**Narrow hot chocolate dispenser for the counter**

**Who it is for**
- Offices, canteens and small cafés that order from catering dealers' catalogues.
- They have a water tap and a socket, but little free counter width. Untrained staff fill and clean the machine.

**What it does**
- Mixes instant chocolate powder with hot water, one drink at a press. A second control rinses it.

**Targets**
- 4,000 machines a year.
- Closed size: at most 190 mm wide, 430 mm deep without hose and plug, and 570 mm high.
- At most 11 kg dry.
- Holds 2.1 kg of powder at 0.66 kg/l.
- Takes cups up to 115 mm high and 80 mm across.
- Portion can be set from 80 to 240 ml, and strength can be set too, without opening the cabinet.
- A 125 ml drink within 15 s. Ten of them in five minutes, each at 70 °C or more.

**Connections**
- 230 V, 2,100 W, through an IEC 60320 C14 inlet (10 A).
- Drinking water at 1 to 8 bar, G 3/4 male. Backflow protection to EN 1717.

**Use and care**
- Indoors, 10 to 35 °C, beside steam and cocoa dust.
- Powder stays dry and keeps flowing through a working day.
- Whatever fills with drink comes apart by hand for daily washing. What stays on the machine can be wiped from the front.
- The drives stop when the machine is opened for filling. It must not heat dry.

**How we make it**
- We build small catering machines. One fitter assembles and tests each one at a bench with hand tools.

## Design

**Two large vessels behind a narrow front**

The brief's widths and volumes settle the layout. At 0.66 kg/l, 2.1 kg of powder needs 3.2 litres.

The heat decides the second vessel. A 125 ml drink in 15 s, with time to start and drain, wants about 14 ml/s of water. Heating that by 70 K as it flows takes 14 × 4.19 × 70 = 4.1 kW, and the brief allows 2.1 kW. So I store hot water. Ten drinks in five minutes need 1.25 × 4.19 × 70 / 300 = 1.2 kW on average, which a 2,000 W element covers. The pot is 108 mm across inside and 122 mm deep, about 1.1 litres.

Side by side, a 131.5 mm canister and a 138 mm boiler flange make 270 mm, against 190 allowed. I stack them instead. The boiler stands low behind the cup recess, the canister sits on a shelf above, and the mixer hangs on the recess wall between them. The cabinet is 160 mm wide and the lid's front cap 170.

The side walls are bent steel, 1.21 mm thick. Moulded walls would need more thickness and ribs just where the canister passes. Steel leaves 139 mm between the front returns for a canister lid of 136.7 mm. At 4,000 a year I cut sheet by laser and fold it on the brake, so the panels need no press tools. Moulds do pay for the plastic pieces, and they let me build in snaps, hooks and seal grooves.

**Hot water without a pressure vessel**

Mains pressure in the boiler would push on its lid with 0.8 N/mm² × 10,000 mm² = 8 kN. A flat lid of 1.9 mm, clamped at its rim, would see 0.75 × 0.8 × (56.5 / 1.9)² = 530 MPa, far past yield. I let the mains fall into a float tank instead, through a 28 mm air gap above the overflow's lip, which also stops backflow. The tank feeds the boiler's bottom through a dip tube. A vent runs from the boiler's lid to a standpipe in the tank, so the boiler fills to its lid and only ever sees the tank's head.

The tank's level stands 140 mm above the water spigot. That gives √(2 × 9.81 × 0.14) = 1.66 m/s, and through a 4.2 mm bore with a flow factor of 0.6 about 14 ml/s. No pump is needed. The inlet valve passes 1 l/min, or 17 ml/s, so it keeps up. The boiler lies below the spigot, and a pour cannot empty it.

The pot is deep-drawn 304, 0.76 mm thick. Heating waits until the float has stayed up for 10 s. If the relay sticks, a hand-reset cut-out opens at 95 °C.

**Moving powder that wants to cake**

A wire auger, 22 mm across with an 18 mm pitch, runs in a trough at the canister's right. I could stir the powder with a second motor, but the coil can also serve as a worm. A 24-tooth wheel with a 68.75 mm pitch radius has a tooth every 18 mm, the coil's own pitch. It turns at 100 / 24 = 4.2 rpm. Its pegs stir, and a soft spring bar sweeps the 39° floor.

About 5 N of powder rests over the trough. With friction of 0.5 at 11 mm radius, that is 0.03 N·m. Allowing 1 N·m at the wheel, the worm adds 1 / 24 / 0.56 = 0.07 N·m. The gear motor gives 0.35. A zinc dog with pointed ribs finds the canister's coupling at any angle, so the canister slides in blind. It drops behind a 2 mm ridge, and has to be lifted to come out.

The shelf is 2.5 mm ABS. A full canister of about 28 N on the 139 mm span between the shelf's screws, with the ribs ignored, stresses it to some 6 MPa.

**Mixing, and keeping steam from the powder**

The auger lies 35 mm right of centre, so a chute leaning 28.5° brings the powder back over the bowl. Water enters the bowl at a tangent and washes the powder down to a 35 mm impeller on the motor's own shaft, at 9,000 rpm. A jet alone would have fewer pieces, but I don't trust it to break lumps. Disc drag is ½ × 0.01 × 1000 × 942² × 0.0175⁵ = 0.007 N·m. The blades add to that, and the motor is rated at 0.03. Its own bushes carry the light impeller.

Bowl, chamber, hood and nozzle are PP, which stands hot water and washing. Mixer base and impeller are acetal, because their catches must spring, and so is the locking ring, which slides under the base's hooks. O-rings seal the push-fits.

Steam is drawn from a hood on the bowl, through a duct to a 60 mm fan at the back. A strong draught would take powder too, so the hood's port is only 8 mm across, or 50 mm². A baffle in the duct would also curb it, but would keep a brush out of the pipe. The duct's floor falls 1.4° to the front, and condensate runs to the drip tray, away from the electrics.

**Lid, wiring and building order**

The lid weighs about 4 N, acting some 150 mm from its pin: 0.6 N·m. Two bought torque hinges hold 1.6 N·m, so it stays where it is left. A magnet in the lid and a Hall switch stop the drives when it is lifted. Two trimmers behind holes in the rear panel set water and powder.

The 24 V loads add up to 2.7 A on a 3.2 A supply. Leads run mostly on the right and hoses mostly on the left, with hose bends of 33 mm radius so that they don't kink.

The fitter starts with base, floor pan and recess wall, the wall already carrying motor, mixer base and impeller. The boiler slides in from behind and is screwed down from below, so it also comes out without stripping the front. Then come the mixer's loose pieces, shelf, bulkhead with tank and gear motor, and rear panel with its electrics. Duct, fan, hoses and leads follow, then side panels, top cover, lid and canister. For draining, a plug in the recess draws its hose out to a bucket.

**Check against the brief**

- Width 170, depth 385 to the end of the water thread, height 522 mm over the keys, against 190, 430 and 570 allowed: met.
- Mass: I estimate 9 to 10 kg dry. To be weighed.
- Powder: agitator and lid leave about 3.35 litres, or 2.2 kg at 0.66 kg/l, so the canister needn't be filled level to the brim. Met. One 10 mm shorter would lack 10 × 126 × 163 mm³ = 0.2 litres and hold 2.08 kg, narrowly too little.
- Cups: 129 mm from grid to nozzle for a height of 115, and 139 mm between the returns for a width of 80. Met.
- Portion: 240 ml pours in about 17 s, and both settings are reached from outside. The range is to be tested. So are the lid's two keys, one for a drink at a press and one for rinsing.
- Speed: 125 / 14 = 9 s of pouring, plus start and drain. To be tested.
- Ten drinks in five minutes: the heater has the power. 70 °C in the cup is to be tested, with water held at 85 °C.
- Supply: 2,000 + 76 W leave 24 W for the power supply's losses under the 2,100 allowed, and about 9.1 A is within the inlet's 10. Met at nominal power; the element's tolerance has to be agreed with its maker.
- Water: G 3/4, a valve rated to 10 bar and a 28 mm air gap. Thread and pressure are met. EN 1717 asks 20 mm above the running overflow, so water may stand 8 mm over its lip. That isn't shown: it has to be measured at 8 bar with the valve held open, and the overflow widened if it stands higher. Flow at 1 bar to be tested.
- Dry powder over a day, and the electrics' temperature in a 35 °C room: to be tested.
- Washing: canister, chute, hood, bowl, nozzle, chamber, impeller and tray come off by hand. The mixer base stays and is wiped. Met, except for the steam duct, which comes out only from behind, once four screws are undone. With chute and hood off, a brush reaches through its pipe from the front; whether that gets it clean is to be tested. The fan box spreads 50 mm to one side, beyond the brush, and stays an open miss: the duct must be redrawn so that its box can be cleaned from the front, or the buyer must agree to the present way. For now the manual has it wiped from behind, with the machine unplugged and those screws undone.
- Drives stop with the lid, and heating is locked without water: met by design, to be proved on the first machines.
- Hand assembly: met, with welded and pressed pieces arriving ready.

Some weak spots remain. Doses are timed, so strength shifts with the powder's density, and the powder trimmer must then be reset. A stalled auger draws 1 A in place of 0.3 and takes the supply to 3.4 A, over its rating of 3.2. Before release the board must learn to cut a stalled auger, or the supply must grow; the model has neither. The raised lid reaches about 800 mm, so filling needs free space above.

The gravest miss is the removable front cover. Only its four catches are in place. Before any machine goes out, it must close off chute and mixer, where 85 °C water and a 9,000 rpm impeller run, and a switch must stop the drives and the outlet valve while it is off. How it holds on the catches and comes off by hand, how it leaves room for cup and nozzle, and where the switch and its leads go are still to be worked out; the model has neither cover nor switch.

design.py (build123d, millimetres) builds the pieces and their assembly, and ends with product, the parts list, where each made piece names the folder of its shop programs. Its other words: bodies: what moves as one, the first standing still; joins: how the copies of a body hold; joints: a tree, each at 0 in the pose drawn; holds_by: the pair that keeps a setting, or hand, or load; stops: copies that meet at the end of a range; couples: gears, screws, belts and cables; followers: pushed along until they touch; cables: drawn only; order: each copy with the way it comes from, and how far; show: about six seconds of the product at work; tube: a soft hose that may be pinched shut; bends: pressed aside as the other moves; limbs: a latch, tab or flap that bends as part of its piece; carries: the load of its use; yearly: how many are made in a year; spec: the ratings, loads, sizes and flows of such a product; drives: what moves each axis. Part 1 of 4:

FILE: design.py
import math

from build123d import *


# ---------------------------------------------------------------- bought hinge, gear motor and plug
TORQUE_HINGE_L = 40  # length along the pin
TORQUE_HINGE_W = 40  # width, open flat
TORQUE_HINGE_T = 5  # leaf thickness
TORQUE_HINGE_K = 11  # barrel diameter
TORQUE_HINGE_PIN = 5  # pin diameter
TORQUE_HINGE_HAND = 1  # 1 left: the fixed leaf at the left, seen from the front with the longer barrel at the bottom; -1 right
TORQUE_HINGE_SPLIT = 24.8  # length of the fixed leaf's barrel
TORQUE_HINGE_PX = 25  # screw pitch across the pin
TORQUE_HINGE_PY = 25  # screw pitch along the pin
TORQUE_HINGE_HOLE = 4.3  # screw hole
TORQUE_HINGE_SINK = 8.6  # countersink diameter
GEAR_MOTOR_SPUR_D = 37  # gearbox diameter
GEAR_MOTOR_SPUR_GEARS = 24  # gearbox length
GEAR_MOTOR_SPUR_CAN = 34.5  # motor diameter
GEAR_MOTOR_SPUR_CAN_L = 30.8  # motor length behind the gearbox
GEAR_MOTOR_SPUR_OFF = 7  # shaft from the gearbox's middle
GEAR_MOTOR_SPUR_SHAFT = 6  # shaft diameter
GEAR_MOTOR_SPUR_FLAT = 5.5  # shaft over its flat
GEAR_MOTOR_SPUR_SHAFT_L = 21  # shaft's end from the front
GEAR_MOTOR_SPUR_FLAT_L = 12  # length of the flat
GEAR_MOTOR_SPUR_BOSS = 12  # boss round the shaft, diameter
GEAR_MOTOR_SPUR_BOSS_H = 6  # boss height
GEAR_MOTOR_SPUR_RING = 31  # circle of the six M3 threads, diameter
GEAR_MOTOR_SPUR_ENCODER = 0  # length of the encoder, 0 without
HOLE_PLUG_HOLE, HOLE_PLUG_HEAD, HOLE_PLUG_TALL, HOLE_PLUG_DEEP = 12, 15.5, 1.5, 9.5

# ---------------------------------------------------------------- mouldings
CORNER_R, ROOT_R = 1.2, 0.8  # inside corners: between walls of 2 to 2.5, and at thinner walls, ribs and bosses
SHUT_OFF = 3.5  # lean of steel that shuts on steel

# ---------------------------------------------------------------- cabinet
HALF = 80  # half the cabinet's width
DECK = 20  # top of the base
SIDE_TOP = 499
SIDE_FRONT, SIDE_RETURN = 54, 59.3
OPENING = 69.5  # half the gap between the side panels' front returns
WALL_Y = 138  # face of the recess wall
BULK_Y = 298  # face of the bulkhead
REAR = 373  # outside of the rear panel; the water inlet makes it 385
SHEET, SIDE_SHEET, THICK_SHEET = 0.91, 1.21, 1.52
SIDE_REAR, SIDE_LIP = REAR - 1, 7  # a side panel's rear edge and top flange
EDGE_BREAK = 0.3  # on the panels' cut edges that a hand meets
SLOT_L, SLOT_W, SLOT_ROWS, SLOT_PITCH = 42, 3, 4, 7  # vents in the rear panel
SLOT_BANKS = [(x, z) for z in (350, 445) for x in (-25, 25)]
INSIDE = HALF - SIDE_SHEET
FLOOR = DECK + SHEET
FRAME_TOP = 497  # the bulkhead's top flange, which lies on the rear panel's
FLANGE = 18
PILOT, CLEAR = 2.7, 4  # holes for tapping screws of 3.5
BASE_HALF, BASE_WALL, BASE_LIFT, NOSE_TOP = 80.4, 2.5, 0.6, 26
BASE_RELIEF = 56.5, 2.6  # half width and height of the gap under the front edge
FEET = [(x, y) for y in (70, 358) for x in (-70, 70)]
FOOT_H = 3
CATCH_X, CATCH_Z, CATCH_H, CATCH_W, CATCH_NOTCH, CATCH_STEM = 74.75, (255.5, 405.5), 20, 9.2, 18, 1.9
SHELF_Y, SHELF_TOP, SHELF_LOW, SHELF_WALL = 119, 276.5, 234, 2.5
SHELF_SEAT = 271  # the flanges that carry the shelf
SHELF_SCREWS = [(x, y) for y in (WALL_Y + 11, BULK_Y - 10) for x in (-56, 56)]
SIDE_SCREWS = [(170, 31), (335, 31), (WALL_Y + 10, 253), (BULK_Y + 10, 292), (BULK_Y + 10, 466), (REAR - 10, 36), (REAR - 10, 255), (REAR - 10, 466)]  # y, z
FLOOR_SCREWS = [(-45, 342), (45, 342)]
KEYHOLE_X, KEYHOLE_Z = 34, 405
TIE_SLOT_X, TIE_SLOT_Z, SADDLE_OUT = 55, 351, 6.5
WINDOW_AT = -66, 462  # a spare opening in the bulkhead

# ---------------------------------------------------------------- drip tray and cup
TRAY_HALF, TRAY_FRONT, TRAY_CORNER, TRAY_WALL = 68.8, 14.5, 28, 2
WELL_Y, WELL_W, WELL_D, WELL_R, WELL_FLOOR = 72, 118, 94, 14, 5
GRID_W, GRID_D, GRID_H, GRID_FINS = 96, 84, 18, 20
CUP_Y, CUP_H, CUP_FOOT, CUP_RIM = 76, 95, 48, 74
DRAIN_X, DRAIN_Z, DRAIN_D = 60, 37.5, 19
GROMMET_LIP, DRAIN_HOLE, DRAIN_BORE, DRAIN_GRIP = 1.8, 14, 12, 5.4

# ---------------------------------------------------------------- lid; its pieces are built about the hinge
HINGE_Y, HINGE_Z = 317, 514
LID_OPEN, LID_RANGE = 39, 100
LID_FRONT, LID_STEP = -285, -259  # front face, and end of the wider front cap
LID_HALF, CAP_HALF, LID_WALL = 83, 85, 2.3
LID_RIM, LID_BAND, LID_CREST, BAND_HALF = -27, 4.8, 6, 59.5
CEILING = LID_BAND - LID_WALL
REST_Y = -224  # ribs that rest on the side panels
GUSSET_Y, GUSSET_PITCH = -30, 74  # along the left wall
HINGE_X, HINGE_SEAT, SEAT_R = 34, -TORQUE_HINGE_K / 2, 0.7
HINGE_HOLES = [s * HINGE_X + k * TORQUE_HINGE_PY / 2 for s in (-1, 1) for k in (-1, 1)]
CUP_KEY, RINSE_KEY = (-19.5, 43), (29, 24)  # middle and width
KEY_D, KEY_TOP = 19, 8
KEY_PLAY, KEY_TRAVEL, KEY_STOP, KEY_PAD = 0.3, 0.25, 1.1, 3  # up to the lid, down to the click, down to the board
KEY_Y = LID_FRONT + 3.1 + KEY_D / 2
SWITCH_H, PCB = 7, 1.6
KEY_BOARD_Z, KEY_BOARD_W, KEY_BOARD_D = -6, 112, 33
KEY_BOARD_Y = LID_FRONT + 4 + KEY_BOARD_D / 2
KEY_SOCKET_Y = 12.5  # on the board
KEY_BOARD_HOLES = [(-50, -10.5), (9.5, -10.5), (50, -10.5)]
LINER_Z, LINER_WALL, LINER_REAR, LINER_SEAT = -9, 1.8, -25, -10
LINER_SCREWS = [*[(x, KEY_BOARD_Y + y) for x, y in KEY_BOARD_HOLES], (0, -17)]
SENSOR_X, SENSOR_Y, LEAD_X, LEAD_Y = 66, BULK_Y + 9.5, 8, HINGE_Y + 5
COVER_SCREWS = [(x, y) for y in (HINGE_Y + 12, REAR - 10) for x in (-65, 65)]

# ---------------------------------------------------------------- canister; built about the middle of its floor line
AUGER_X, AUGER_Z = 35, 305
CAN_Y, CAN_W, CAN_D, CAN_H, CAN_WALL, CAN_DRAFT = 204, 131.5, 168, 196.5, 2.5, 0.57
RIM_CHAMFER = 0.6  # leads the lid on, and clears the blend inside it
CAN_STAND = AUGER_Z - SHELF_TOP
SLOPE_LEFT, SLOPE_RIGHT = 39, 45  # the floors' angles
TROUGH_R, NOTCH_R, TROUGH_END = 12.5, 15.5, 78.8
BOW_Z, BOW_R, BOW_STEP = 71.5, 150, 0.4  # the arched step in the front wall
FOOT_LEFT, FOOT_RIGHT, FOOT_END, FOOT_REAR = -32, 30, 84.8, 82.2  # from the auger and from the canister's middle
RIB_Y, RIB_END, RIDGE_H = -76, 0, 2  # the foot's cross rib, and the shelf's ridge in front of it
LATCH_X, LATCH_W, LATCH_SILL, LATCH_LIFT = 9, 10, 2.5, 2.4  # the window in the foot's front, and how far it can rise on the shelf's nose
POST_Y, NOSE_Z = CAN_Y - FOOT_END + 2.6, SHELF_TOP + LATCH_SILL + LATCH_LIFT
SPOUT_R, SPOUT_END, RING_R = 15.7, 104, 25
SPOUT_SEAL, SPOUT_ROOT, SPOUT_GROOVE = 100, 14.6, 93.5
COIL_WIRE, COIL_R, COIL_PITCH, COIL_TURNS, COIL_LEG, COIL_BEND = 2.5, 9.75, 18, 10, 2.4, 3
JOURNAL, JOURNAL_END, THRUST_T, DUST_SEAL_D, DUST_SEAL_W = 16, 89, 1, 22, 3
COUPLING_SEAT = TROUGH_END - THRUST_T - 0.15
CLIP_Y = JOURNAL_END + 0.3  # the auger floats between thrust washer and circlip
COIL_START, AUGER_PHASE = COUPLING_SEAT - 7.5, 295  # a turn of the coil bears on the lowest tooth
SPLINES, DOG_CORE, DOG_TIP, DOG_RIB, DOG_L, DOG_POINT = 6, 9.4, 12.2, 2.2, 12, 3
HUB_Z, TEETH, WHEEL_R, WHEEL_T = 78.5, 24, 72.5, 3
PEG_R, PEG_L, WIPER_R = 52, 24, 45
HUB_D, HUB_HALF, HUB_BORE, HUB_SEAT, HUB_FLAT, WHEEL_BOSS = 20, 60.5, 13, 17.6, 7.8, 12
BAR_X, BAR_D, BAR_L, BAR_HOLE, BAR_WIRE, BAR_BEND = -52.5, 5.5, 154, 5.4, 0.8, 13
PLUG_D = 14
PLUG_L, PLUG_BORE, PLUG_DRAFT, PLUG_TONGUE_W, PLUG_TONGUE_L, PLUG_SLIT = 8.6, 10, 0.6, 4, 4.6, 1
CHUTE_Y, CHUTE_ANGLE, CHUTE_L, CHUTE_D, CHUTE_RANGE = 86, 28.5, 68, 27.5, 102
BARREL_R, BARREL_BORE, BARREL_FRONT, BARREL_REAR = 17.3, 32.1, -16.5, 32.9  # from the chute's tube
FINGER_ANGLE, FINGER_Y = 90, CAN_Y - SPOUT_GROOVE - CHUTE_Y

# ---------------------------------------------------------------- mixer; z of its pieces points forward from the wall
WHIP_Z = 188
PLATE_T, DRUM_R, DRUM_H = 3, 20.6, 12
DRUM_ROOT, DRUM_GROOVE = 19.25, (8.3, 11)  # for an O-ring 38 x 2
MIXER_SCREW_R, MIXER_SCREW_ANGLES = 26.3, (0, 120, 240)
LOCK_R, LOCK_BORE, LOCK_SKIRT, LOCK_FACE, LOCK_LUG, LOCK_TURN, LEVER_ANGLE = 35, 26, 31.5, 10, 5.4, 25, -68
HOOKS, HOOK_Z, LUG_RAMP = (45, 135, 225, 315), LOCK_LUG + 0.3, 1.3
DETENTS, DETENT_R, DETENT_W, DETENT_ROOT, DETENT_WINDOW = (0, 180), 34.3, 2, 12, 29.9
MOTOR_PITCH, MOTOR_D, MOTOR_L, SHAFT_D, SHAFT_L, SHAFT_FLAT = 61.5, 48, 100, 6, 31, 5.2
IMPELLER_Z, IMPELLER_TOP, NOTCH_Z = DRUM_H + 1.5, DRUM_H + 10, 28.1
SLINGER_BORE, SLINGER_D, SLINGER_T = 5.7, 13, 1.52
CHAMBER_R, NECK_R, NECK_H, OUTLET_DROP, OUTLET_D, OUTLET_BORE, OUTLET_END = 22, 10, 16, 16.6, 9.2, 5.2, 46
BOWL_OUT = WALL_Y - CHUTE_Y  # the bowl stands under the chute
BOWL_Z, BOWL_R, BOWL_CONE, BOWL_H, BOWL_WALL = WHIP_Z + NECK_H, 29.4, 14, 34.5, 2
BOWL_TAIL, TAIL_ROOT, TAIL_GROOVE, NECK_MOUTH = 6, 8.2, (-4.4, -2.3), 19.8  # for an O-ring 16 x 1.5
BOWL_REACH = BOWL_OUT - PLATE_T - 0.6  # its inlet ends just short of the mixer base
WATER_X, WATER_Z, SPIGOT_D = -24, 225.2, 10.2
SPIGOT_LUG_R, SPIGOT_LUG_ARC, SPIGOT_LAND, SPIGOT_TURN = 6.1, 50, 1.6, 90  # its bayonet in the mixer base
SPIGOT_ROOT, SPIGOT_GROOVE = 3.25, (5.4, 7.8)  # for an O-ring 6.3 x 1.8, which enters after the chamber's
HOOD_Z, HOOD_R, HOOD_LOW, HOOD_HIGH = 234.5, 31.2, 18.5, 38.5
NOZZLE_OUT, NOZZLE_L, NOZZLE_TILT, NOZZLE_SEAT = 54, 19.5, 16, 9
OUTLET_ROOT, OUTLET_GROOVE = 3.6, (OUTLET_END - 3.1, OUTLET_END - 1)  # for an O-ring 7 x 1.5
NOZZLE_SOCKET, NOZZLE_BARB = NOZZLE_OUT - OUTLET_END + NOZZLE_SEAT, OUTLET_END - 6.8
NOZZLE_MOUTH, OUTLET_LAND = 10.5, 10  # the mouth is wider than the O-ring, which so passes its windows untouched
STEAM_Z, STEAM_D, STEAM_HOLE, STEAM_PORT = 246, 15, 19.4, 8.2  # the hood's narrow port sets the draught

# ---------------------------------------------------------------- water and electrics
BOILER_Y, POT_R, POT_H, POT_T, POT_FLANGE = 230, 54, 122, 0.76, 69
CRADLE_TOP, CRADLE_R, CRADLE_LEG, CRADLE_W, CRADLE_FOOT = 147, 72, 74, 80, 15
GASKET_T, GASKET_GAP, GASKET_BORE, GASKET_HOLE, BOILER_LID_T, BOLT_R = 1.9, 1.5, 113, 6.3, 1.9, 63.5
BOILER_LID_Z = CRADLE_TOP + POT_T + GASKET_GAP
BOILER_TOP = BOILER_LID_Z + BOILER_LID_T
GLAND_X, GLAND_Y, CUTOUT_Y, CUTOUT_PITCH = 15, 26, 48, 24
FEED_AT, SIPHON_AT, VENT_AT, VALVE_AT, PROBE_AT, EARTH_AT = (-42, 14), (40, -20), (-33, 37), (-38, -18), (41, 14), (36, 36)  # on the boiler's lid
TUBE_D, TUBE_WALL, TUBE_L, TUBE_OUT, VENT_L = 10, 1.5, 140, 22, 36
TUBE_BARB = [(4, 0), (4.7, 5), (4.7, 5.5), (4.3, 6.5), (4.3, 18), (TUBE_D / 2, 19)]  # radius, and distance from the tube's end
HOSE_ON = 17  # how far a hose is pushed onto a tube
CRADLE_SCREWS = [(x, BOILER_Y + s * (CRADLE_LEG + 8.5)) for s in (-1, 1) for x in (-28, 28)]
HOSE_D, HOSE_BORE = 11, 8
HOSE_BEND = 3 * HOSE_D  # a tighter bend would kink it
TANK_X, TANK_D, TANK_H, TANK_WALL, TANK_TOP, TANK_NIPPLE = (-74, 42), 46, 70, 2, KEYHOLE_Z + 2.5, 18
TANK_Y = BULK_Y + 2 + TANK_D / 2
TANK_LOW = TANK_TOP - TANK_H
AIR_GAP, WATER_LEVEL = 28, 42  # from the fill nozzle down to the overflow's lip (EN 1717 asks 20 over the running weir), and to the float
OVERFLOW_AT, TANK_FEED_AT, TANK_VENT_AT, FILL_AT, FLOAT_AT = (-62, 312), (-44, 312), (-26, 311), (-10, 310), (22, TANK_Y)
TANK_SCREWS = [(x, TANK_D / 2 + 2.2) for x in (-36, 28)]
TONGUE_X, TONGUE_W, TANK_EAR = -5, 20, 2.5
FILLER_X, FILLER_Y, FILLER_TOP, FILLER_BORE = -5, 332, FRAME_TOP - 5.5, 18  # the neck for descaler
INLET_X, INLET_Z, INLET_PITCH, INLET_THREAD, INLET_BARB_Y = -54, 66, 45, 26.44, 350  # G 3/4
PANEL_Y = REAR - THICK_SHEET
FAN_S, FAN_T, FAN_PITCH, FAN_BORE, FAN_HUB, FAN_FLANGE = 60, 25, 50, 57, 31, 4
FAN_HOLES = [(x * FAN_PITCH / 2, y * FAN_PITCH / 2) for x, y in ((-1, -1), (1, 1), (-1, 1), (1, -1))]
FAN_X, FAN_Z = -19, 276
DUCT_TIP, DUCT_RISE, DUCT_DRAFT, DUCT_WALL = SHELF_Y - 1.2, 2, 0.6, 1.7  # its floor falls to the front by the rise less the draft
DUCT_BOX, DUCT_BOX_L, DUCT_FLANGE, DUCT_OPENING = 63, 48, 3, 68
DUCT_L = REAR + DUCT_FLANGE - DUCT_TIP
GRILLE_W, GRILLE_H, FAN_LEAD_X = 86, 74, 15
DUCT_SCREWS = [(x * 38.5, z * 25) for x in (-1, 1) for z in (-1, 1)]
MAINS_X, MAINS_Z, MAINS_W, MAINS_H = 38, 38, 47.5, 27.5  # IEC 60320 C14
EARTH_X, EARTH_Z = -12, 40
SUPPLY_X, SUPPLY_Z, SUPPLY_L, SUPPLY_W, SUPPLY_H = 13, 170.5, 99, 97, 30
SUPPLY_HOLES = [(x, y) for x in (-37, 37) for y in (-38.5, 38.5)]
BOARD_X, BOARD_Z, BOARD_W, BOARD_H, STANDOFF = 18, 87, 100, 66, 10
BOARD_HOLES = [(x * (BOARD_W / 2 - 4.5), y * (BOARD_H / 2 - 4.5)) for x in (-1, 1) for y in (-1, 1)]
TRIMMERS, TRIMMER_HOLE = [(-42, 0), (-42, -13)], 4.5  # water and powder
SOCKETS = {"inlet": (-36, 27), "outlet": (-26, 27), "fan": (-16, 27), "auger": (-6, 27), "whipper": (5, 27), "supply": (16, 27),
           "probe": (-36, -27), "level": (-26, -27), "lid": (-16, -27), "keys": (-4, -27), "live in": (43.5, -15), "live out": (43.5, -7.08)}
SUPPLY_ENDS = {name: -40.75 + 9.5 * k for k, name in enumerate(("live", "neutral", "earth", "minus", "plus"))}
MAINS_TABS = {"live": (12, 5), "neutral": (12, -5), "earth": (-13.5, 0)}
GEAR_THREADS = [(GEAR_MOTOR_SPUR_RING / 2 * math.cos(a), GEAR_MOTOR_SPUR_RING / 2 * math.sin(a) - GEAR_MOTOR_SPUR_OFF) for a in map(math.radians, range(30, 360, 60))]
GEAR_HOLES = [(-x, -y) for x, y in GEAR_THREADS[::2]]  # the gearbox stands above its shaft

ADD, CUT, KEEP = Mode.ADD, Mode.SUBTRACT, Mode.INTERSECT
X, Y, Z = Vector(1, 0, 0), Vector(0, 1, 0), Vector(0, 0, 1)


# ================================================================ features
def tan(angle):
    return math.tan(math.radians(angle))


def polar(r, angle):
    return r * math.cos(math.radians(angle)), r * math.sin(math.radians(angle))


def front_view(y):
    """Sketch plane with x and z at depth y; its normal points forward."""
    return Plane.XZ.offset(-y)


def groove(land, root, span):
    """The corners of an O-ring's groove in a turned profile."""
    return [(land, span[0]), (root, span[0]), (root, span[1]), (land, span[1])]


def mirrored(half):
    """A whole outline from its right half."""
    return [*half, *[(-x, y) for x, y in reversed(half) if x]]


def anticlockwise(points):
    area = sum(a[0] * b[1] - b[0] * a[1] for a, b in zip(points, [*points[1:], points[0]]))
    return points if area > 0 else points[::-1]


def prism(points, plane, length, mode=ADD, both=False, draft=0):
    """A polygon, extruded."""
    with BuildSketch(plane) as outline:
        Polygon(*anticlockwise(points), align=None)
    extrude(outline.sketch, length, both=both, taper=draft, mode=mode)


def block(x0, x1, y0, y1, z0, z1, r=0, draft=0, mode=ADD):
    """A rectangle at z0, extruded up or down to z1, where the draft has made it smaller."""
    with BuildSketch(Plane(((x0 + x1) / 2, (y0 + y1) / 2, z0), X, Z if z1 > z0 else -Z)) as outline:
        if r:
            RectangleRounded(abs(x1 - x0), abs(y1 - y0), r)
        else:
            Rectangle(abs(x1 - x0), abs(y1 - y0))
    extrude(outline.sketch, abs(z1 - z0), taper=draft, mode=mode)


def turned(profile, plane=Plane.XY, mode=ADD, start=0, arc=360):
    """A profile of (radius, height), revolved about the plane's normal."""
    spoke = plane.x_dir * polar(1, start)[0] + plane.y_dir * polar(1, start)[1]
    with BuildSketch(Plane(plane.origin, spoke, spoke.cross(plane.z_dir))) as section:
        Polygon(*anticlockwise(profile), align=None)
    revolve(section.sketch, Axis(plane.origin, plane.z_dir), arc, mode=mode)


def peg(at, way, d, length, draft=0, mode=ADD):
    """A pin, boss or hole that is d across where it starts."""
    turned([(0, 0), (d / 2, 0), (d / 2 - length * tan(draft), length), (0, length)], Plane(at, z_dir=way), mode)


def sector(r0, r1, z0, z1, start, end, plane=Plane.XY, mode=ADD):
    turned([(r0, z0), (r1, z0), (r1, z1), (r0, z1)], plane, mode, start, end - start)


def bullet(at, way, r0, r1, length, mode=ADD):
    """A round end at `at`, with a tube's taper from r0 to r1 behind it."""
    plane = Plane(at, z_dir=way)
    with BuildSketch(Plane(plane.origin, plane.y_dir, plane.y_dir.cross(plane.z_dir))) as section:
        with BuildLine():
            ThreePointArc((0, -r0), polar(r0, -45), (r0, 0))
            Polyline((r0, 0), (r1, length), (0, length), (0, -r0))
        make_face()
    revolve(section.sketch, Axis(at, way), mode=mode)


def holes(plane, places, d, depth=6):
    """Round holes through a sheet that lies near the plane."""
    with BuildSketch(plane) as pattern:
        with Locations(*places):
            Circle(d / 2)
    extrude(pattern.sketch, depth / 2, both=True, mode=CUT)


def blend(r, where, room=False):
    """Rounds the sharp inside corners whose middle lies where asked. On a room that is to be cut out of a piece, they are its outside edges."""
    normals = {}
    for side in faces():
        for corner in side.edges():
            if where(corner @ 0.5):
                normals.setdefault(corner, []).append(side.normal_at(corner @ 0.5))
    fillet([corner for corner, n in normals.items() if n[0].cross(n[-1]).dot(corner % 0.5) * (1 if room else -1) > 0.3], r)


def level(z):
    return lambda at: abs(at.Z - z) < 0.01


def bend_radius(t):
    return 1.6 if t == THICK_SHEET else 1


def folded(plane, path, start, end, t=SHEET):
    """Bent sheet whose middle follows the path, from start to end along the plane's normal."""
    with BuildSketch(plane.offset(start)) as section:
        with BuildLine():
            FilletPolyline(*path, radius=bend_radius(t) + t / 2)
        trace(line_width=t)
    extrude(section.sketch, end - start, dir=plane.z_dir)


def piped(path, d, bend, bore=0):
    """A tube along a path with round bends."""
    with BuildLine() as run:
        FilletPolyline(*path, radius=bend) if len(path) > 2 else Line(*path)
    with BuildSketch(Plane(path[0], z_dir=Vector(path[1]) - Vector(path[0]))) as section:
        Circle(d / 2)
        if bore:
            Circle(bore / 2, mode=CUT)
    sweep(section.sketch, run.wire())


def flatted(plane, d, flat, length, mode=ADD, draft=0):
    """A D section, its flat toward the plane's y."""
    with BuildSketch(plane) as section:
        Circle(d / 2)
        with Locations((0, flat)):
            Rectangle(d, d, mode=CUT)
    extrude(section.sketch, length, taper=draft, mode=mode)


def shaft_seat(z, length, flat):
    """A D hole that slips on a motor's shaft, drafted toward its mouth at z."""
    flatted(Plane(Z * (z + length), -X, -Z), SHAFT_D + 0.04, flat + 0.04, length, CUT, -0.52)


def hexagon(at, flats, height):
    with BuildSketch(Plane(at)) as section:
        RegularPolygon(flats / 2, 6, major_radius=False)
    extrude(section.sketch, height)


# ================================================================ base, tray and grid
def base_plan(z, half, front, rear, corner=19, flat=60.5):
    """The base's outline with its bowed front corners."""
    bow = (flat + 0.6 * (half - flat), front + 0.37 * corner)
    with BuildSketch(Plane.XY.offset(z)) as plan:
        with BuildLine():
            Line((-flat, front), (flat, front))
            ThreePointArc((flat, front), bow, (half, front + corner))
            Polyline((half, front + corner), (half, rear), (-half, rear), (-half, front + corner))
            ThreePointArc((-half, front + corner), (-bow[0], bow[1]), (-flat, front))
        make_face()
    return plan.sketch


def tray_plan(z, grow=0, down=False):
    """The outline of the tray's rim."""
    with BuildSketch(Plane.XY.offset(z)) as plan:
        with Locations((0, (TRAY_FRONT + WALL_Y - 0.5) / 2)):
            Rectangle(2 * (TRAY_HALF + grow), WALL_Y - 0.5 - TRAY_FRONT + 2 * grow)
        fillet(plan.vertices().group_by(Axis.Y)[0], TRAY_CORNER + grow)
        fillet(plan.vertices().group_by(Axis.Y)[-1], 3.5 + grow)
    return -plan.sketch.face() if down else plan.sketch.face()


def well(grow, z0, z1, draft, mode=ADD):
    block(-WELL_W / 2 - grow, WELL_W / 2 + grow, WELL_Y - WELL_D / 2 - grow, WELL_Y + WELL_D / 2 + grow, z0, z1, WELL_R + grow, draft, mode)


def base_relief(mode=ADD):
    block(-BASE_RELIEF[0], BASE_RELIEF[0], -3, 6, -1, BASE_RELIEF[1], draft=4, mode=mode)


def make_base():
    under, lean = DECK - BASE_WALL, (DECK - BASE_LIFT) * tan(1)
    with BuildPart() as nose_room:
        loft([base_plan(under, HALF - 3.8, 4.3, SIDE_FRONT - 2.9, 18, 58.5), base_plan(DECK + 1.2, 75, 6.5, SIDE_FRONT - 3, 17.5, 56), base_plan(NOSE_TOP - 2.8, 70.5, 14, SIDE_FRONT - 3.1, 17, 50)])
        extrude(tray_plan(NOSE_TOP, 0.7 + BASE_WALL, down=True), 10, taper=2, mode=CUT)
    with BuildPart() as room:
        extrude(base_plan(0, BASE_HALF - BASE_WALL, BASE_WALL, REAR - 2.1, 18, 59.5), under, taper=1)
        blend(CORNER_R, lambda at: at.Z > under - 1 or at.Z > 1 and at.Y > REAR - 9, room=True)
    with BuildPart() as base:
        extrude(base_plan(BASE_LIFT, BASE_HALF, 0, REAR + 0.4), DECK - BASE_LIFT, taper=1)
        loft([base_plan(DECK, BASE_HALF - lean - 0.3, lean + 0.3, SIDE_FRONT - 0.2, 19, 60.2), base_plan(DECK + 3.7, 77.3, 4.2, SIDE_FRONT - 0.3, 18.6, 57.2),
              base_plan(NOSE_TOP, 71, 13, SIDE_FRONT - 0.4, 18, 50)])
        extrude(tray_plan(NOSE_TOP + 1, 0.6, down=True), NOSE_TOP + 1 - DECK, taper=2, mode=CUT)
        add(room.part, mode=CUT)
        add(nose_room.part, mode=CUT)
        well(2.4, DECK + 1, under - 1, 3, CUT)
        base_relief(CUT)
        for y in (130, 200, 270, 325):  # ribs
            block(-HALF + 1.5, HALF - 1.5, y - 0.8, y + 0.8, under, under - 8, draft=1)
        holes(Plane.XY.offset(DECK), CRADLE_SCREWS, CLEAR)  # the boiler is unscrewed from below
        for x, y in FLOOR_SCREWS:
            peg((x, y, under), -Z, 7.8, 13, 1)
            peg((x, y, DECK), -Z, PILOT + 0.1, 13.3, 0.5, CUT)
        for x, y in FEET:
            peg((x, y, under), -Z, 9.4, under - FOOT_H, 1)
            peg((x, y, FOOT_H), Z, 5, under - FOOT_H, 0.5, CUT)
        blend(ROOT_R, lambda at: FOOT_H < at.Z < under + 0.1 and at.Y > SIDE_FRONT)
        peg((*OVERFLOW_AT, DECK), Z, HOSE_BORE + 0.5, TANK_NIPPLE, 0.6)  # overflow nipple
        peg((*OVERFLOW_AT, DECK + TANK_NIPPLE), -Z, 5.4, TANK_NIPPLE + BASE_WALL, 0.6, CUT)
    return base.part


def tray_bay(grow):
    """The tray lifts out past the drain plug"""
    block(DRAIN_X - DRAIN_D / 2 - 1 - grow, HALF + 9, WALL_Y - GROMMET_LIP - DRAIN_GRIP - 1 - grow, WALL_Y + 9, DECK, NOSE_TOP + 1, 3 + grow, -3, CUT)


def make_drip_tray():
    with BuildPart() as hollow:
        extrude(tray_plan(DECK, -TRAY_WALL), NOSE_TOP - DECK - 2.4, taper=3)
        tray_bay(TRAY_WALL)
    with BuildPart() as tray:
        extrude(tray_plan(DECK), NOSE_TOP - DECK, taper=3)
        add(hollow.part, mode=CUT)
        tray_bay(0)
        well(TRAY_WALL - 0.2, NOSE_TOP - 2.4, WELL_FLOOR - TRAY_WALL, 5)
        well(0, NOSE_TOP, WELL_FLOOR, 5, CUT)
        well(2.5, NOSE_TOP, NOSE_TOP - 0.7, 5, CUT)
        block(-46, 46, WELL_Y + WELL_D / 2 - 2, WELL_Y + WELL_D / 2 + 8, NOSE_TOP, NOSE_TOP - 0.7, draft=5, mode=CUT)
    return tray.part


def make_cup_grid():
    with BuildPart() as grid:
        for k in range(GRID_FINS):
            angle = 360 * k / GRID_FINS
            c, s = polar(1, angle)
            reach = (abs(2 * c / GRID_W) ** 4 + abs(2 * s / GRID_D) ** 4) ** -0.25
            with BuildSketch() as fin:
                with Locations(Rot(0, 0, angle) * Pos((reach + 16.5) / 2, 0)):
                    RectangleRounded(reach - 16.5, 2.2, 0.5)
            extrude(fin.sketch, GRID_H, taper=1)
        turned([(15.8, 0), (18, 0), (17.7, GRID_H), (16.1, GRID_H)])
        turned([(34, 0), (36, 0), (35.9, 4), (34.1, 4)])
    return grid.part


def make_paper_cup():
    foot, rim = CUP_FOOT / 2, CUP_RIM / 2 - 2.6
    with BuildPart() as cup:
        turned([(0, 4), (foot - 0.3, 4), (foot - 0.7, 0), (foot, 0), (rim + 0.3, CUP_H - 1.4), (rim - 0.2, CUP_H - 1.4), (foot, 4.5), (0, 4.5)])
        with Locations((0, 0, CUP_H - 1.4)):
            Torus(rim + 1.2, 1.4)
    return cup.part


# ================================================================ steel panels
def side_panel(hand):
    """The unbroken front channel and the top flange brace the part that stands free beside the canister."""
    t, slot = SIDE_SHEET / 2, CATCH_STEM / 2 + 0.15
    with BuildPart() as panel:
        folded(Plane.XY, [(hand * x, y) for x, y in ((OPENING + t, SIDE_RETURN), (OPENING + t, SIDE_FRONT + t), (HALF - t, SIDE_FRONT + t), (HALF - t, SIDE_REAR))], DECK, SIDE_TOP, SIDE_SHEET)
        block(hand * OPENING, hand * (HALF + 1), SIDE_RETURN + 1, REAR, SIDE_TOP - 4, SIDE_TOP, mode=CUT)
        folded(Plane.XZ, [(hand * (HALF - t), SIDE_TOP - 6), (hand * (HALF - t), SIDE_TOP - t), (hand * (HALF - SIDE_LIP), SIDE_TOP - t)], -SIDE_REAR, -SIDE_RETURN - 3, SIDE_SHEET)
        for z in CATCH_Z:
            block(hand * (CATCH_X - slot), hand * (CATCH_X + slot), SIDE_FRONT - 1, SIDE_FRONT + 2.5, z - CATCH_NOTCH / 2, z + CATCH_NOTCH / 2, mode=CUT)
        holes(Plane.YZ.offset(hand * HALF), SIDE_SCREWS, CLEAR)
    return panel.part


def make_left_panel():
    return side_panel(-1)


def make_right_panel():
    return side_panel(1)


def make_cover_catch():
    """The block that the front cover lies against; two wings snap behind the side panel."""
    h, n, back = CATCH_H / 2, CATCH_NOTCH / 2, SIDE_SHEET + 0.3
    stem = [(-0.3, 3.6), (10, 3.6), (10, 5.8), (back + 0.6, n + 0.7), (back, n + 0.7), (back, n - 0.15), (0.6, n - 0.15), (0.6, n - 1), (8.4, 5.2), (8.4, 4.8), (-0.3, 4.8)]
    with BuildPart() as catch:
        prism([(-1.2, -h), (0, -h), (0, h), (-1.2, h)], Plane.YZ, CATCH_W / 2, both=True, draft=0.6)
        for s in (-1, 1):
            prism([(y, s * z) for y, z in stem], Plane.YZ, CATCH_STEM / 2, both=True, draft=0.6)
    return catch.part


def side_pilots(y0, y1, z0, z1):
    """Pilot holes of the side screws that fall within a flange."""
    for x in (-INSIDE, INSIDE):
        holes(Plane.YZ.offset(x), [(y, z) for y, z in SIDE_SCREWS if y0 < y < y1 and z0 < z < z1], PILOT)


def make_floor_pan():
    t, y0, y1 = SHEET / 2, WALL_Y + 2, REAR - FLANGE - 2
    with BuildPart() as pan:
        folded(Plane.XZ, [(-INSIDE + t, DECK + FLANGE), (-INSIDE + t, DECK + t), (INSIDE - t, DECK + t), (INSIDE - t, DECK + FLANGE)], -y1, -y0)
        holes(Plane.XY.offset(DECK), CRADLE_SCREWS + FLOOR_SCREWS, CLEAR)
        holes(Plane.XY.offset(DECK), [OVERFLOW_AT], HOSE_D + 2)
        side_pilots(y0, y1, DECK, DECK + FLANGE)
    return pan.part


MIXER_SCREWS = [polar(MIXER_SCREW_R, a) for a in MIXER_SCREW_ANGLES]


def make_recess_wall():
    t, wing = SHEET / 2, OPENING + 1.5
    y, back, face = WALL_Y + t, WALL_Y + FLANGE, front_view(WALL_Y)
    with BuildPart() as wall:
        folded(Plane.YZ, [(back - 2, FLOOR + t), (y, FLOOR + t), (y, SHELF_SEAT - t), (back + 1, SHELF_SEAT - t)], -67, 67)
        folded(Plane.XY, [(-wing, SIDE_RETURN + 0.5), (-wing, y), (wing, y), (wing, SIDE_RETURN + 0.5)], NOSE_TOP - 1.5, SHELF_LOW - 1)
        folded(Plane.XY, [(-INSIDE + t, back), (-INSIDE + t, y), (INSIDE - t, y), (INSIDE - t, back)], SHELF_LOW + 5, SHELF_SEAT - 4)
        holes(face, [(0, WHIP_Z)], 12)
        holes(face, [(0, WHIP_Z + s * MOTOR_PITCH / 2) for s in (-1, 1)], 4.2)
        holes(face, [(x, WHIP_Z + z) for x, z in MIXER_SCREWS], 2.2)
        holes(face, [(WATER_X, WATER_Z)], 2 * SPIGOT_LUG_R + 0.6)
        holes(face, [(0, STEAM_Z)], 23)
        holes(face, [(DRAIN_X, DRAIN_Z)], DRAIN_HOLE)
        holes(Plane.XY.offset(FLOOR), CRADLE_SCREWS[:2], CLEAR)
        holes(Plane.XY.offset(SHELF_SEAT), SHELF_SCREWS[:2], PILOT)
        side_pilots(WALL_Y, back, SHELF_LOW, SHELF_SEAT)
    return wall.part


def make_bulkhead():
    t = SHEET / 2
    y, back, face = BULK_Y + t, BULK_Y + FLANGE, front_view(BULK_Y)
    with BuildPart() as bulkhead:
        folded(Plane.YZ, [(BULK_Y - FLANGE, SHELF_SEAT - t), (y, SHELF_SEAT - t), (y, FRAME_TOP - t), (REAR - 4, FRAME_TOP - t)], -75.5, 75.5)
        folded(Plane.XY, [(-INSIDE + t, back), (-INSIDE + t, y), (INSIDE - t, y), (INSIDE - t, back)], SHELF_SEAT + 3, FRAME_TOP - 4)
        with BuildSketch(face):
            for s in (-1, 1):
                with Locations((s * KEYHOLE_X, KEYHOLE_Z)):
                    Rectangle(6.6, 6.6, align=(Align.CENTER, Align.MIN))
                    Rectangle(4.5, 10.5, align=(Align.CENTER, Align.MIN))
                with Locations((s * TIE_SLOT_X, TIE_SLOT_Z)):
                    Rectangle(7.5, 5.5)
                    with Locations((-s * 6, 0)):
                        Rectangle(12, 2.5)
            with Locations(WINDOW_AT):
                Rectangle(7, 10)
        extrude(amount=3, both=True, mode=CUT)
        holes(face, [(AUGER_X, AUGER_Z)], 12.3)
        holes(face, [(AUGER_X + x, AUGER_Z + z) for x, z in GEAR_HOLES], 3.4)
        holes(Plane.XY.offset(SHELF_SEAT), SHELF_SCREWS[2:], PILOT)
        holes(Plane.XY.offset(FRAME_TOP), COVER_SCREWS[:2], PILOT)
        holes(Plane.XY.offset(FRAME_TOP), COVER_SCREWS[2:], CLEAR)
        holes(Plane.XY.offset(FRAME_TOP), [(LEAD_X, LEAD_Y)], 8)
        holes(Plane.XY.offset(FRAME_TOP), [(SENSOR_X, SENSOR_Y)], 6.2)
        holes(Plane.XY.offset(FRAME_TOP), [(FILLER_X, FILLER_Y)], FILLER_BORE + 1)
        side_pilots(BULK_Y, back, SHELF_SEAT, FRAME_TOP)
    return bulkhead.part


def make_rear_panel():
    t = THICK_SHEET / 2
    y, front, face = REAR - t, REAR - FLANGE, front_view(REAR)
    with BuildPart() as panel:
        folded(Plane.YZ, [(y, DECK), (y, FRAME_TOP - SHEET - t), (front, FRAME_TOP - SHEET - t)], -74, 74, THICK_SHEET)
        folded(Plane.XY, [(-INSIDE + t, front), (-INSIDE + t, y), (INSIDE - t, y), (INSIDE - t, front)], DECK, FRAME_TOP - 6.5, THICK_SHEET)
        with BuildSketch(face):
            with Locations((FAN_X, FAN_Z + 0.5)):  # the steam duct passes right through, and the fan's lead beside it
                RectangleRounded(DUCT_OPENING, DUCT_OPENING, 4)
                with Locations((FAN_LEAD_X, DUCT_OPENING / 2)):
                    RectangleRounded(5, 5, 2)
            with Locations((TONGUE_X, TANK_TOP - TANK_EAR / 2)):
                Rectangle(TONGUE_W + 1, TANK_EAR + 0.8)
            with Locations(*SLOT_BANKS):
                with GridLocations(0, SLOT_PITCH, 1, SLOT_ROWS):
                    SlotOverall(SLOT_L, SLOT_W)
            with Locations((MAINS_X, MAINS_Z)):
                RectangleRounded(MAINS_W, MAINS_H, 1.5)
        extrude(amount=3, both=True, mode=CUT)
        holes(face, [(FAN_X + x, FAN_Z + z) for x, z in DUCT_SCREWS], PILOT)
        holes(face, [(INLET_X, INLET_Z)], 27)
        holes(face, [(INLET_X, INLET_Z + s * INLET_PITCH / 2) for s in (-1, 1)], 4.5)
        holes(face, [(SUPPLY_X + x, SUPPLY_Z + z) for x, z in SUPPLY_HOLES], 3.4)
        holes(face, [(BOARD_X + x, BOARD_Z + z) for x, z in BOARD_HOLES], 4.2)
        holes(face, [(BOARD_X + x, BOARD_Z + z) for x, z in TRIMMERS], TRIMMER_HOLE)
        holes(face, [(EARTH_X, EARTH_Z)], 4)
        holes(Plane.XY.offset(FRAME_TOP - SHEET), COVER_SCREWS[2:], PILOT)
        side_pilots(front, REAR, DECK, FRAME_TOP)
    return panel.part


def make_fan_grille():
    with BuildPart() as grille:
        with BuildSketch():
            RectangleRounded(GRILLE_W, GRILLE_H, 4)
            for k in range(-4, 5):
                with Locations((0, 6 * k)):
                    SlotOverall(2 * round(math.sqrt(28**2 - (6 * k) ** 2)), 4, mode=CUT)
        extrude(amount=SHEET)
        holes(Plane.XY, FAN_HOLES, 5.2)
        holes(Plane.XY, DUCT_SCREWS, CLEAR)
    return grille.part


def make_shelf():
    half, rear, under = INSIDE - 0.3, BULK_Y - 1.4, SHELF_TOP - SHELF_WALL
    ridge, latch, w = CAN_Y + RIB_Y - 0.5, AUGER_X + LATCH_X, LATCH_W / 2 - 1
    with BuildPart() as post:  # the foot's back stop; its nose stands in the foot's window, and holds it down against a push on the chute
        block(latch - w, latch + w, POST_Y - 2.3, POST_Y + 2.6, SHELF_TOP, NOSE_Z + 2.2, draft=1)
        block(latch - LATCH_W, latch + LATCH_W, SHELF_Y, POST_Y, SHELF_TOP, NOSE_Z, mode=CUT)
    with BuildPart() as shelf:
        block(-half, half, SHELF_Y, rear, SHELF_LOW, SHELF_TOP, 3.5, 0.6)
        fillet(shelf.edges().group_by(Axis.Z)[-1], 1.5)
        block(-half + SHELF_WALL, half - SHELF_WALL, SHELF_Y + SHELF_WALL, rear - SHELF_WALL, SHELF_LOW, under, 2, 0.6, CUT)
        blend(CORNER_R, level(under))
        prism([(WALL_Y - 3, SHELF_LOW - 1), (WALL_Y - 1.5, SHELF_SEAT + 0.5), (rear + 1, SHELF_SEAT + 0.5), (rear + 1, SHELF_LOW - 1)], Plane.YZ, HALF, CUT, both=True)
        for x in (-30, 0, 30):  # ribs
            block(x - 0.8, x + 0.8, WALL_Y + 22, BULK_Y - 21, under, under - 5, draft=1)
        blend(ROOT_R, level(under))
        for x, y in SHELF_SCREWS:
            peg((x, y, under), -Z, 12, under - SHELF_SEAT, 2)
            peg((x, y, SHELF_TOP), -Z, 7.6, 3.1, 2, CUT)
            peg((x, y, SHELF_TOP), -Z, CLEAR, 6, mode=CUT)
        block(-37, -31, SHELF_Y + 2.5, SHELF_Y + 5.5, SHELF_TOP, SHELF_TOP + 6, draft=2)
        # The foot's cross rib climbs the ramp and drops behind it, so the canister leaves its drive only when it is lifted
        prism([(ridge - 5.3, SHELF_TOP), (ridge - 1.2, SHELF_TOP + RIDGE_H), (ridge - 0.1, SHELF_TOP + RIDGE_H), (ridge, SHELF_TOP)], Plane.YZ.offset(AUGER_X + RIB_END - 2), -24)
        add(post.part)
        for x in (AUGER_X + FOOT_LEFT - 1.2, AUGER_X + FOOT_RIGHT + 1.2):  # guides of the canister's foot
            block(x - 0.9, x + 0.9, WALL_Y + 22, BULK_Y - 20, SHELF_TOP, SHELF_TOP + 2.5, draft=3)
        peg((0, SHELF_Y - 1, STEAM_Z), Y, STEAM_HOLE, 6, mode=CUT)
    return shelf.part


# ================================================================ lid and top cover
def roof(half, y0, y1, inner=False):
    """The section that lid and top cover share: a sunk band between two sloping shoulders."""
    fall = 0.48 if half == LID_HALF else 0.3
    if inner:
        half -= LID_WALL
        crest, bow, shoulder, low = (66, CEILING), (71.5, 1.5), (76.6, -0.3), -6.5
    else:
        crest, bow, shoulder, low = (BAND_HALF, LID_CREST), (69, 4.6), (78, 1.7), -6
    with BuildSketch(front_view(y1)) as section:
        with BuildLine():
            for s in (-1, 1):
                ThreePointArc(*[(s * x, z) for x, z in (crest, bow, shoulder)])
                TangentArc((s * shoulder[0], shoulder[1]), (s * (half - 0.35), low), tangent=Vector(s, -fall, 0))
                Line((s * (half - 0.35), low), (s * half, LID_RIM))
            Line((-half, LID_RIM), (half, LID_RIM))
            Polyline(*mirrored([crest] if inner else [crest, (BAND_HALF - 0.8, LID_BAND)]))
        make_face()
    extrude(section.sketch, y1 - y0, dir=-Y)


def hinge_end(way, wall, far):
    """Trims a roof to its face at the hinge, whose bevel meets the other one when the lid is wide open."""
    bevel = tan(LID_RANGE / 2)
    back = wall * math.hypot(1, bevel)
    knee = (0.7 + wall - back) / bevel
    relief = [] if wall else [(3.7, 2.6), (3.5 * bevel, 3.5)]  # only the outer edges meet, which spares the hinges
    side = [(0.25 + wall, LID_RIM), (0.7 + wall, knee - (0 if wall else 0.6)), *relief, (back + 8 * bevel, 8), (far, 8), (far + 0.55, LID_RIM)]
    prism([(way * y, z) for y, z in side], Plane.YZ, 90, KEEP, both=True)


def cap_plan(wall, rear):
    half, front = CAP_HALF + 0.5 - wall, LID_FRONT + wall
    with BuildSketch(Plane.XY.offset(LID_RIM)) as plan:
        Polygon(*mirrored([(BAND_HALF, front), (half, front + 4), (half, rear)]), align=None)
        fillet(plan.vertices().group_by(Axis.Y)[1], 6.5 - wall)
    extrude(plan.sketch, 8 - LID_RIM, taper=1, mode=KEEP)


def hinge_pads(way):
    """What stays solid under the hinges."""
    for x in (-HINGE_X, HINGE_X):
        block(x - TORQUE_HINGE_L / 2 - 2.8, x + TORQUE_HINGE_L / 2 + 2.8, 0, way * 23.5, 8, HINGE_SEAT - 2.5, 1.5, 1, CUT)
    for x in HINGE_HOLES:
        peg((x, way * TORQUE_HINGE_PX / 2, HINGE_SEAT), -Z, 9.6, 9.5, 1, CUT)


def hinge_notches(way, mode=ADD):
    for x in (-HINGE_X, HINGE_X):
        block(x - TORQUE_HINGE_L / 2 - 0.8, x + TORQUE_HINGE_L / 2 + 0.8, -way * 3, way * 4.5, 0, LID_RIM, draft=3, mode=mode)


def hinge_seats(way):
    with BuildPart() as seats:
        for x in (-HINGE_X, HINGE_X):
            block(x - TORQUE_HINGE_L / 2 - 1, x + TORQUE_HINGE_L / 2 + 1, -way * 3, way * 21, 8, HINGE_SEAT, draft=1)
        blend(SEAT_R, lambda at: at.Z < 7, room=True)
    add(seats.part, mode=CUT)
    hinge_notches(way, CUT)
    for x in HINGE_HOLES:
        peg((x, way * TORQUE_HINGE_PX / 2, HINGE_SEAT), -Z, 5.02, 7.8, 0.55, CUT)


def hinge_gap(mode=ADD):
    """The end wall stops above the side panels, and is notched for the key lead."""
    block(-HALF - 1.5, HALF + 1.5, -5, 5, LID_RIM - 1, -13, draft=3, mode=mode)
    block(LEAD_X - 3.4, LEAD_X + 3.4, -4.5, 4.5, -14, -1.5, draft=3, mode=mode)


def gusset(side, y, wide, narrow, low):
    """A rib that stays solid between roof and side wall; it narrows on its way down."""
    sections = []
    for z, x, t in ((LID_CREST, wide, 2), (low, narrow, 1.5)):
        with BuildSketch(Plane((side * (x + 8), y, z))) as section:
            Rectangle(16, t)
        sections.append(section.sketch)
    loft(sections, mode=CUT)


def make_lid():
    with BuildPart() as cap:
        roof(CAP_HALF, LID_FRONT - 1, LID_STEP + 1)
        cap_plan(0, LID_STEP)
    with BuildPart() as cap_room:
        roof(CAP_HALF, LID_FRONT, LID_STEP, inner=True)
        cap_plan(LID_WALL, LID_STEP - LID_WALL)
    with BuildPart() as room:
        roof(LID_HALF, LID_STEP - 8, 0, inner=True)
        hinge_end(-1, LID_WALL, -LID_STEP + 6)
        blend(CORNER_R, lambda at: at.Z > LID_RIM + 1 and at.Y > LID_STEP, room=True)
        add(cap_room.part)
        hinge_pads(-1)
        for s in (-1, 1):
            gusset(s, REST_Y, 70, 76.3, SIDE_TOP - HINGE_Z)
        for x, y in LINER_SCREWS:
            peg((x, y, 3), -Z, 6.4, 3 - KEY_BOARD_Z - PCB, 1, CUT)
        peg((SENSOR_X, SENSOR_Y - HINGE_Y, 3), -Z, 10, 16, 1, CUT)
        blend(ROOT_R, lambda at: at.Z > LID_RIM + 1 and (at.Y > LID_STEP or abs(at.X) < BAND_HALF and at.Y > LID_FRONT + 5), room=True)
        for k in range(4):
            gusset(-1, GUSSET_Y - k * GUSSET_PITCH, 75.5, 80, -13)
    with BuildPart() as lid:
        roof(LID_HALF, LID_STEP - 4, 0)
        hinge_end(-1, 0, -LID_STEP + 2)
        add(cap.part)
        add(room.part, mode=CUT)
        hinge_seats(-1)
        hinge_gap(CUT)
        for x, w in (CUP_KEY, RINSE_KEY):
            block(x - w / 2 - 0.25, x + w / 2 + 0.25, LID_FRONT - 3, KEY_Y + KEY_D / 2 + 0.25, CEILING, 9, 2, mode=CUT)
        for x, y in LINER_SCREWS:
            peg((x, y, KEY_BOARD_Z + PCB), Z, 2.3, 7.9, 0.5, CUT)
        turned([(0, -13), (3.08, -13), (3.08, -10), (2.4, -10), (2.2, 1), (0, 1)], Plane((SENSOR_X, SENSOR_Y - HINGE_Y, 0)), CUT)  # magnet's seat
    return lid.part

def make_top_cover():
    far, seat = REAR - HINGE_Y + 2.7, FRAME_TOP - HINGE_Z
    filler, pipe_end = Plane((FILLER_X, FILLER_Y - HINGE_Y, 0)), FILLER_TOP - 5 - HINGE_Z
    with BuildPart() as room:
        roof(LID_HALF, 0, far + 1, inner=True)
        hinge_end(1, LID_WALL, far - LID_WALL)
        blend(CORNER_R, lambda at: at.Z > LID_RIM + 1, room=True)
        hinge_pads(1)
        for x, y in COVER_SCREWS:
            peg((x, y - HINGE_Y, 3), -Z, 12.6, 3 - seat, 1, CUT)
        blend(ROOT_R, lambda at: at.Z > LID_RIM + 1, room=True)
    with BuildPart() as cover:
        roof(LID_HALF, 0, far + 1)
        hinge_end(1, 0, far)
        add(room.part, mode=CUT)
        turned([(0, pipe_end), (FILLER_BORE / 2 - 1.1, pipe_end), (FILLER_BORE / 2 - 0.5, pipe_end + 1.5), (FILLER_BORE / 2 - 0.2, CEILING), (0, CEILING)], filler)  # leads descaler into the tank's neck
        turned([(0, pipe_end), (6.85, pipe_end), (6.55, CEILING), (HOLE_PLUG_HOLE / 2, CEILING), (HOLE_PLUG_HOLE / 2, LID_CREST), (0, LID_CREST)], filler, CUT)
        hinge_seats(1)
        hinge_gap(CUT)
        for x, y in COVER_SCREWS:
            peg((x, y - HINGE_Y, 7), -Z, 8.4, 7 - seat - 2.3, 1, CUT)
            peg((x, y - HINGE_Y, seat), Z, CLEAR, 3, mode=CUT)
    return cover.part


def make_lid_liner():
    front, floor, top = LID_FRONT + 3.2, LINER_Z + LINER_WALL, CEILING - 0.1
    with BuildPart() as liner:
        block(-BAND_HALF, BAND_HALF, front, LINER_REAR, LINER_Z, top, 2.5, 1)
        block(-BAND_HALF + 1.6, BAND_HALF - 1.6, front - 3, LINER_REAR - 1.6, top, floor, 1.2, 1, CUT)
        block(LEAD_X - 4, LEAD_X + 4, LINER_REAR - 4, LINER_REAR + 2, top, floor, draft=2, mode=CUT)  # the key lead's way out
        for x, _ in (CUP_KEY, RINSE_KEY):  # pads under the switches
            peg((x, KEY_Y, floor), Z, 5, KEY_BOARD_Z - floor, 2)
        for x, y in LINER_SCREWS[:-1]:
            peg((x, y, floor), Z, 7, KEY_BOARD_Z - floor, 2)
        blend(ROOT_R, level(floor))
        block(-5.5, 5.5, LINER_REAR - 3, LINER_SCREWS[-1][1] + 5, floor, LINER_Z, 2)  # tongue between the hinges
        peg((*LINER_SCREWS[-1], floor), Z, 7, KEY_BOARD_Z + PCB - floor, 2)
        for x, y in LINER_SCREWS:
            peg((x, y, LINER_Z), -Z, 7, LINER_Z - LINER_SEAT, 2)
        holes(Plane.XY.offset(KEY_BOARD_Z), LINER_SCREWS, 3.3, 10)
    return liner.part


def key(width):
    """It lies on its switch by a rubber pad, which takes up the stroke from the click to the stop."""
    w, d, board, flange = width / 2, KEY_D / 2, KEY_BOARD_Z + PCB, CEILING - KEY_PLAY
    with BuildPart() as cap:
        block(-w, w, -d, d, flange, KEY_TOP, 2.5, 1)
        fillet(cap.edges().group_by(Axis.Z)[-1], 1)
        block(-w - 1.5, w + 1.5, -d, d + 1.5, flange, flange - 1.2, 2.5)  # keeps it in the lid
        block(-w, w, -d + 0.1, d, flange - 1.2, board + KEY_STOP, 2.5, 1)  # stops on the board
        block(-w + 1.3, w - 1.3, -d + 1.4, d - 1.3, board, KEY_TOP - 1.8, 1.5, 1, CUT)
        blend(ROOT_R, level(KEY_TOP - 1.8))
        peg((0, 0, KEY_TOP - 1.8), -Z, 7, KEY_TOP - 1.8 - board - SWITCH_H - KEY_PAD, 1)
    return cap.part


def make_cup_key():
    return key(CUP_KEY[1])


def make_rinse_key():
    return key(RINSE_KEY[1])


def board(width, depth, screws):
    with BuildPart() as bare:
        with BuildSketch():
            RectangleRounded(width, depth, 2)
            with Locations(*screws):
                Circle(1.6, mode=CUT)
        extrude(amount=PCB)
    return bare.part


def make_key_board():
    return board(KEY_BOARD_W, KEY_BOARD_D, KEY_BOARD_HOLES)


def make_main_board():
    return board(BOARD_W, BOARD_H, BOARD_HOLES)


# ================================================================ canister
def can_half(size, z):
    """Half the canister's outside at height z."""
    return size / 2 - (CAN_H - z) * tan(CAN_DRAFT)


def hopper(wall):
    """The canister's outside (wall 0) or the room in it."""
    w, d, skin = CAN_W / 2 - wall, CAN_D / 2 - wall, CAN_WALL - wall
    left = AUGER_X - TROUGH_R - 0.5 - skin / polar(1, SLOPE_LEFT)[1]
    right = AUGER_X + TROUGH_R + 0.5 + skin / polar(1, SLOPE_RIGHT)[1]
    with BuildPart() as body:
        prism([(left, 0), (right, 0), (70, (70 - right) * tan(SLOPE_RIGHT)), (70, CAN_H), (-70, CAN_H), (-70, (70 + left) * tan(SLOPE_LEFT))], Plane.XZ, 90, both=True)
        if not wall:
            prism([(-70, -CAN_STAND), (-62, -CAN_STAND), (-61.05, HUB_Z), (-70, HUB_Z)], Plane.XZ, 76, both=True)  # the left leg
            prism([(-75, -CAN_STAND), (75, -CAN_STAND), (76, 0), (90, 0), (90, CAN_H), (-90, CAN_H), (-90, 0), (-76, 0)], Plane.YZ, 72, KEEP, both=True)
        block(-w, w, -d, d, CAN_H, -CAN_STAND, 7 - wall, CAN_DRAFT, KEEP)
        if wall:
            blend(CORNER_R, lambda at: 1 < at.Z < HUB_Z, room=True)
    return body.part


def can_notches(mode=ADD):
    """Arches at both ends, which the foot's end walls fill; their inner ends lean, since the mould shuts there."""
    with BuildPart() as arches:
        peg((AUGER_X, -90, 0), Y, 2 * NOTCH_R, 180)
        prism(mirrored([(TROUGH_END - 0.2 + z * tan(SHUT_OFF), z) for z in (-20, 20)]), Plane.YZ, 60, CUT)
    add(arches.part, mode=mode)


def make_canister():
    room = hopper(CAN_WALL)
    outside = hopper(0)
    with BuildPart() as bow:
        peg((0, -90, BOW_Z - BOW_R), Y, 2 * BOW_R, 20)
        prism([(-90, -1), (BOW_STEP - can_half(CAN_D, -1), -1), (BOW_STEP - can_half(CAN_D, HUB_Z), HUB_Z), (-90, HUB_Z)], Plane.YZ, 70, KEEP, both=True)
    with BuildPart() as canister:
        add(outside)
        add(bow.part, mode=CUT)
        add(room, mode=CUT)
        blend(CORNER_R, lambda at: at.X < 0 and abs(at.Y) < 1)  # under the floor, at the leg
        chamfer(canister.faces().sort_by(Axis.Z)[-1].outer_wire().edges(), RIM_CHAMFER)
        can_notches(CUT)
        peg((-70, 0, HUB_Z), X, PLUG_D, 9, mode=CUT)
        peg((70, 0, HUB_Z), -X, PLUG_D, 9, mode=CUT)
    return canister.part


def make_canister_lid():
    w, d = CAN_W / 2 + 0.4, CAN_D / 2 + 0.4
    with BuildPart() as lid:
        block(-w - 2.2, w + 2.2, -d - 2.2, d + 2.2, -8, 2, 9.5, 1)
        fillet(lid.edges().group_by(Axis.Z)[-1], 2.5)
        block(-w - 0.1, w + 0.1, -d - 0.1, d + 0.1, -8, 0, 7.4, 1, CUT)
        block(-w + 7, w - 7, -d + 7, d - 7, 0, -3, 6, 20)  # sunk panel
        block(-w + 8.4, w - 8.4, -d + 8.4, d - 8.4, 2, -1, 4.6, 20, CUT)
        blend(CORNER_R, lambda at: -1.5 < at.Z < 0.5)
    return lid.part


def arch(y0, y1, r):
    """An upright half disc with draft on both faces."""
    with BuildPart() as plate:
        peg((0, y0, 0), Y, 2 * r, y1 - y0)
        prism([(y0, 0), (y1, 0), (y1 - 0.4, 28), (y0 + 0.4, 28)], Plane.YZ, r + 1, KEEP, both=True)
    return plate.part


def foot_window(mode=ADD):
    """Takes the shelf's nose."""
    sill = LATCH_SILL - CAN_STAND
    block(LATCH_X - LATCH_W / 2, LATCH_X + LATCH_W / 2, -FOOT_END - 1, 2.6 - FOOT_END, sill, sill + LATCH_LIFT + 2.8, mode=mode)


def foot_bearing(mode=ADD):
    """The coupling's journal, and the seat of its lip seal"""
    seat = JOURNAL_END - DUST_SEAL_W
    turned([(0, TROUGH_END - 0.3), (JOURNAL / 2 + 0.15, TROUGH_END - 0.3), (JOURNAL / 2 + 0.15, seat), (DUST_SEAL_D / 2, seat), (DUST_SEAL_D / 2, JOURNAL_END - 0.4), (DUST_SEAL_D / 2 + 0.3, JOURNAL_END), (0, JOURNAL_END)],
           Plane((0, 0, 0), Z, Y), mode)
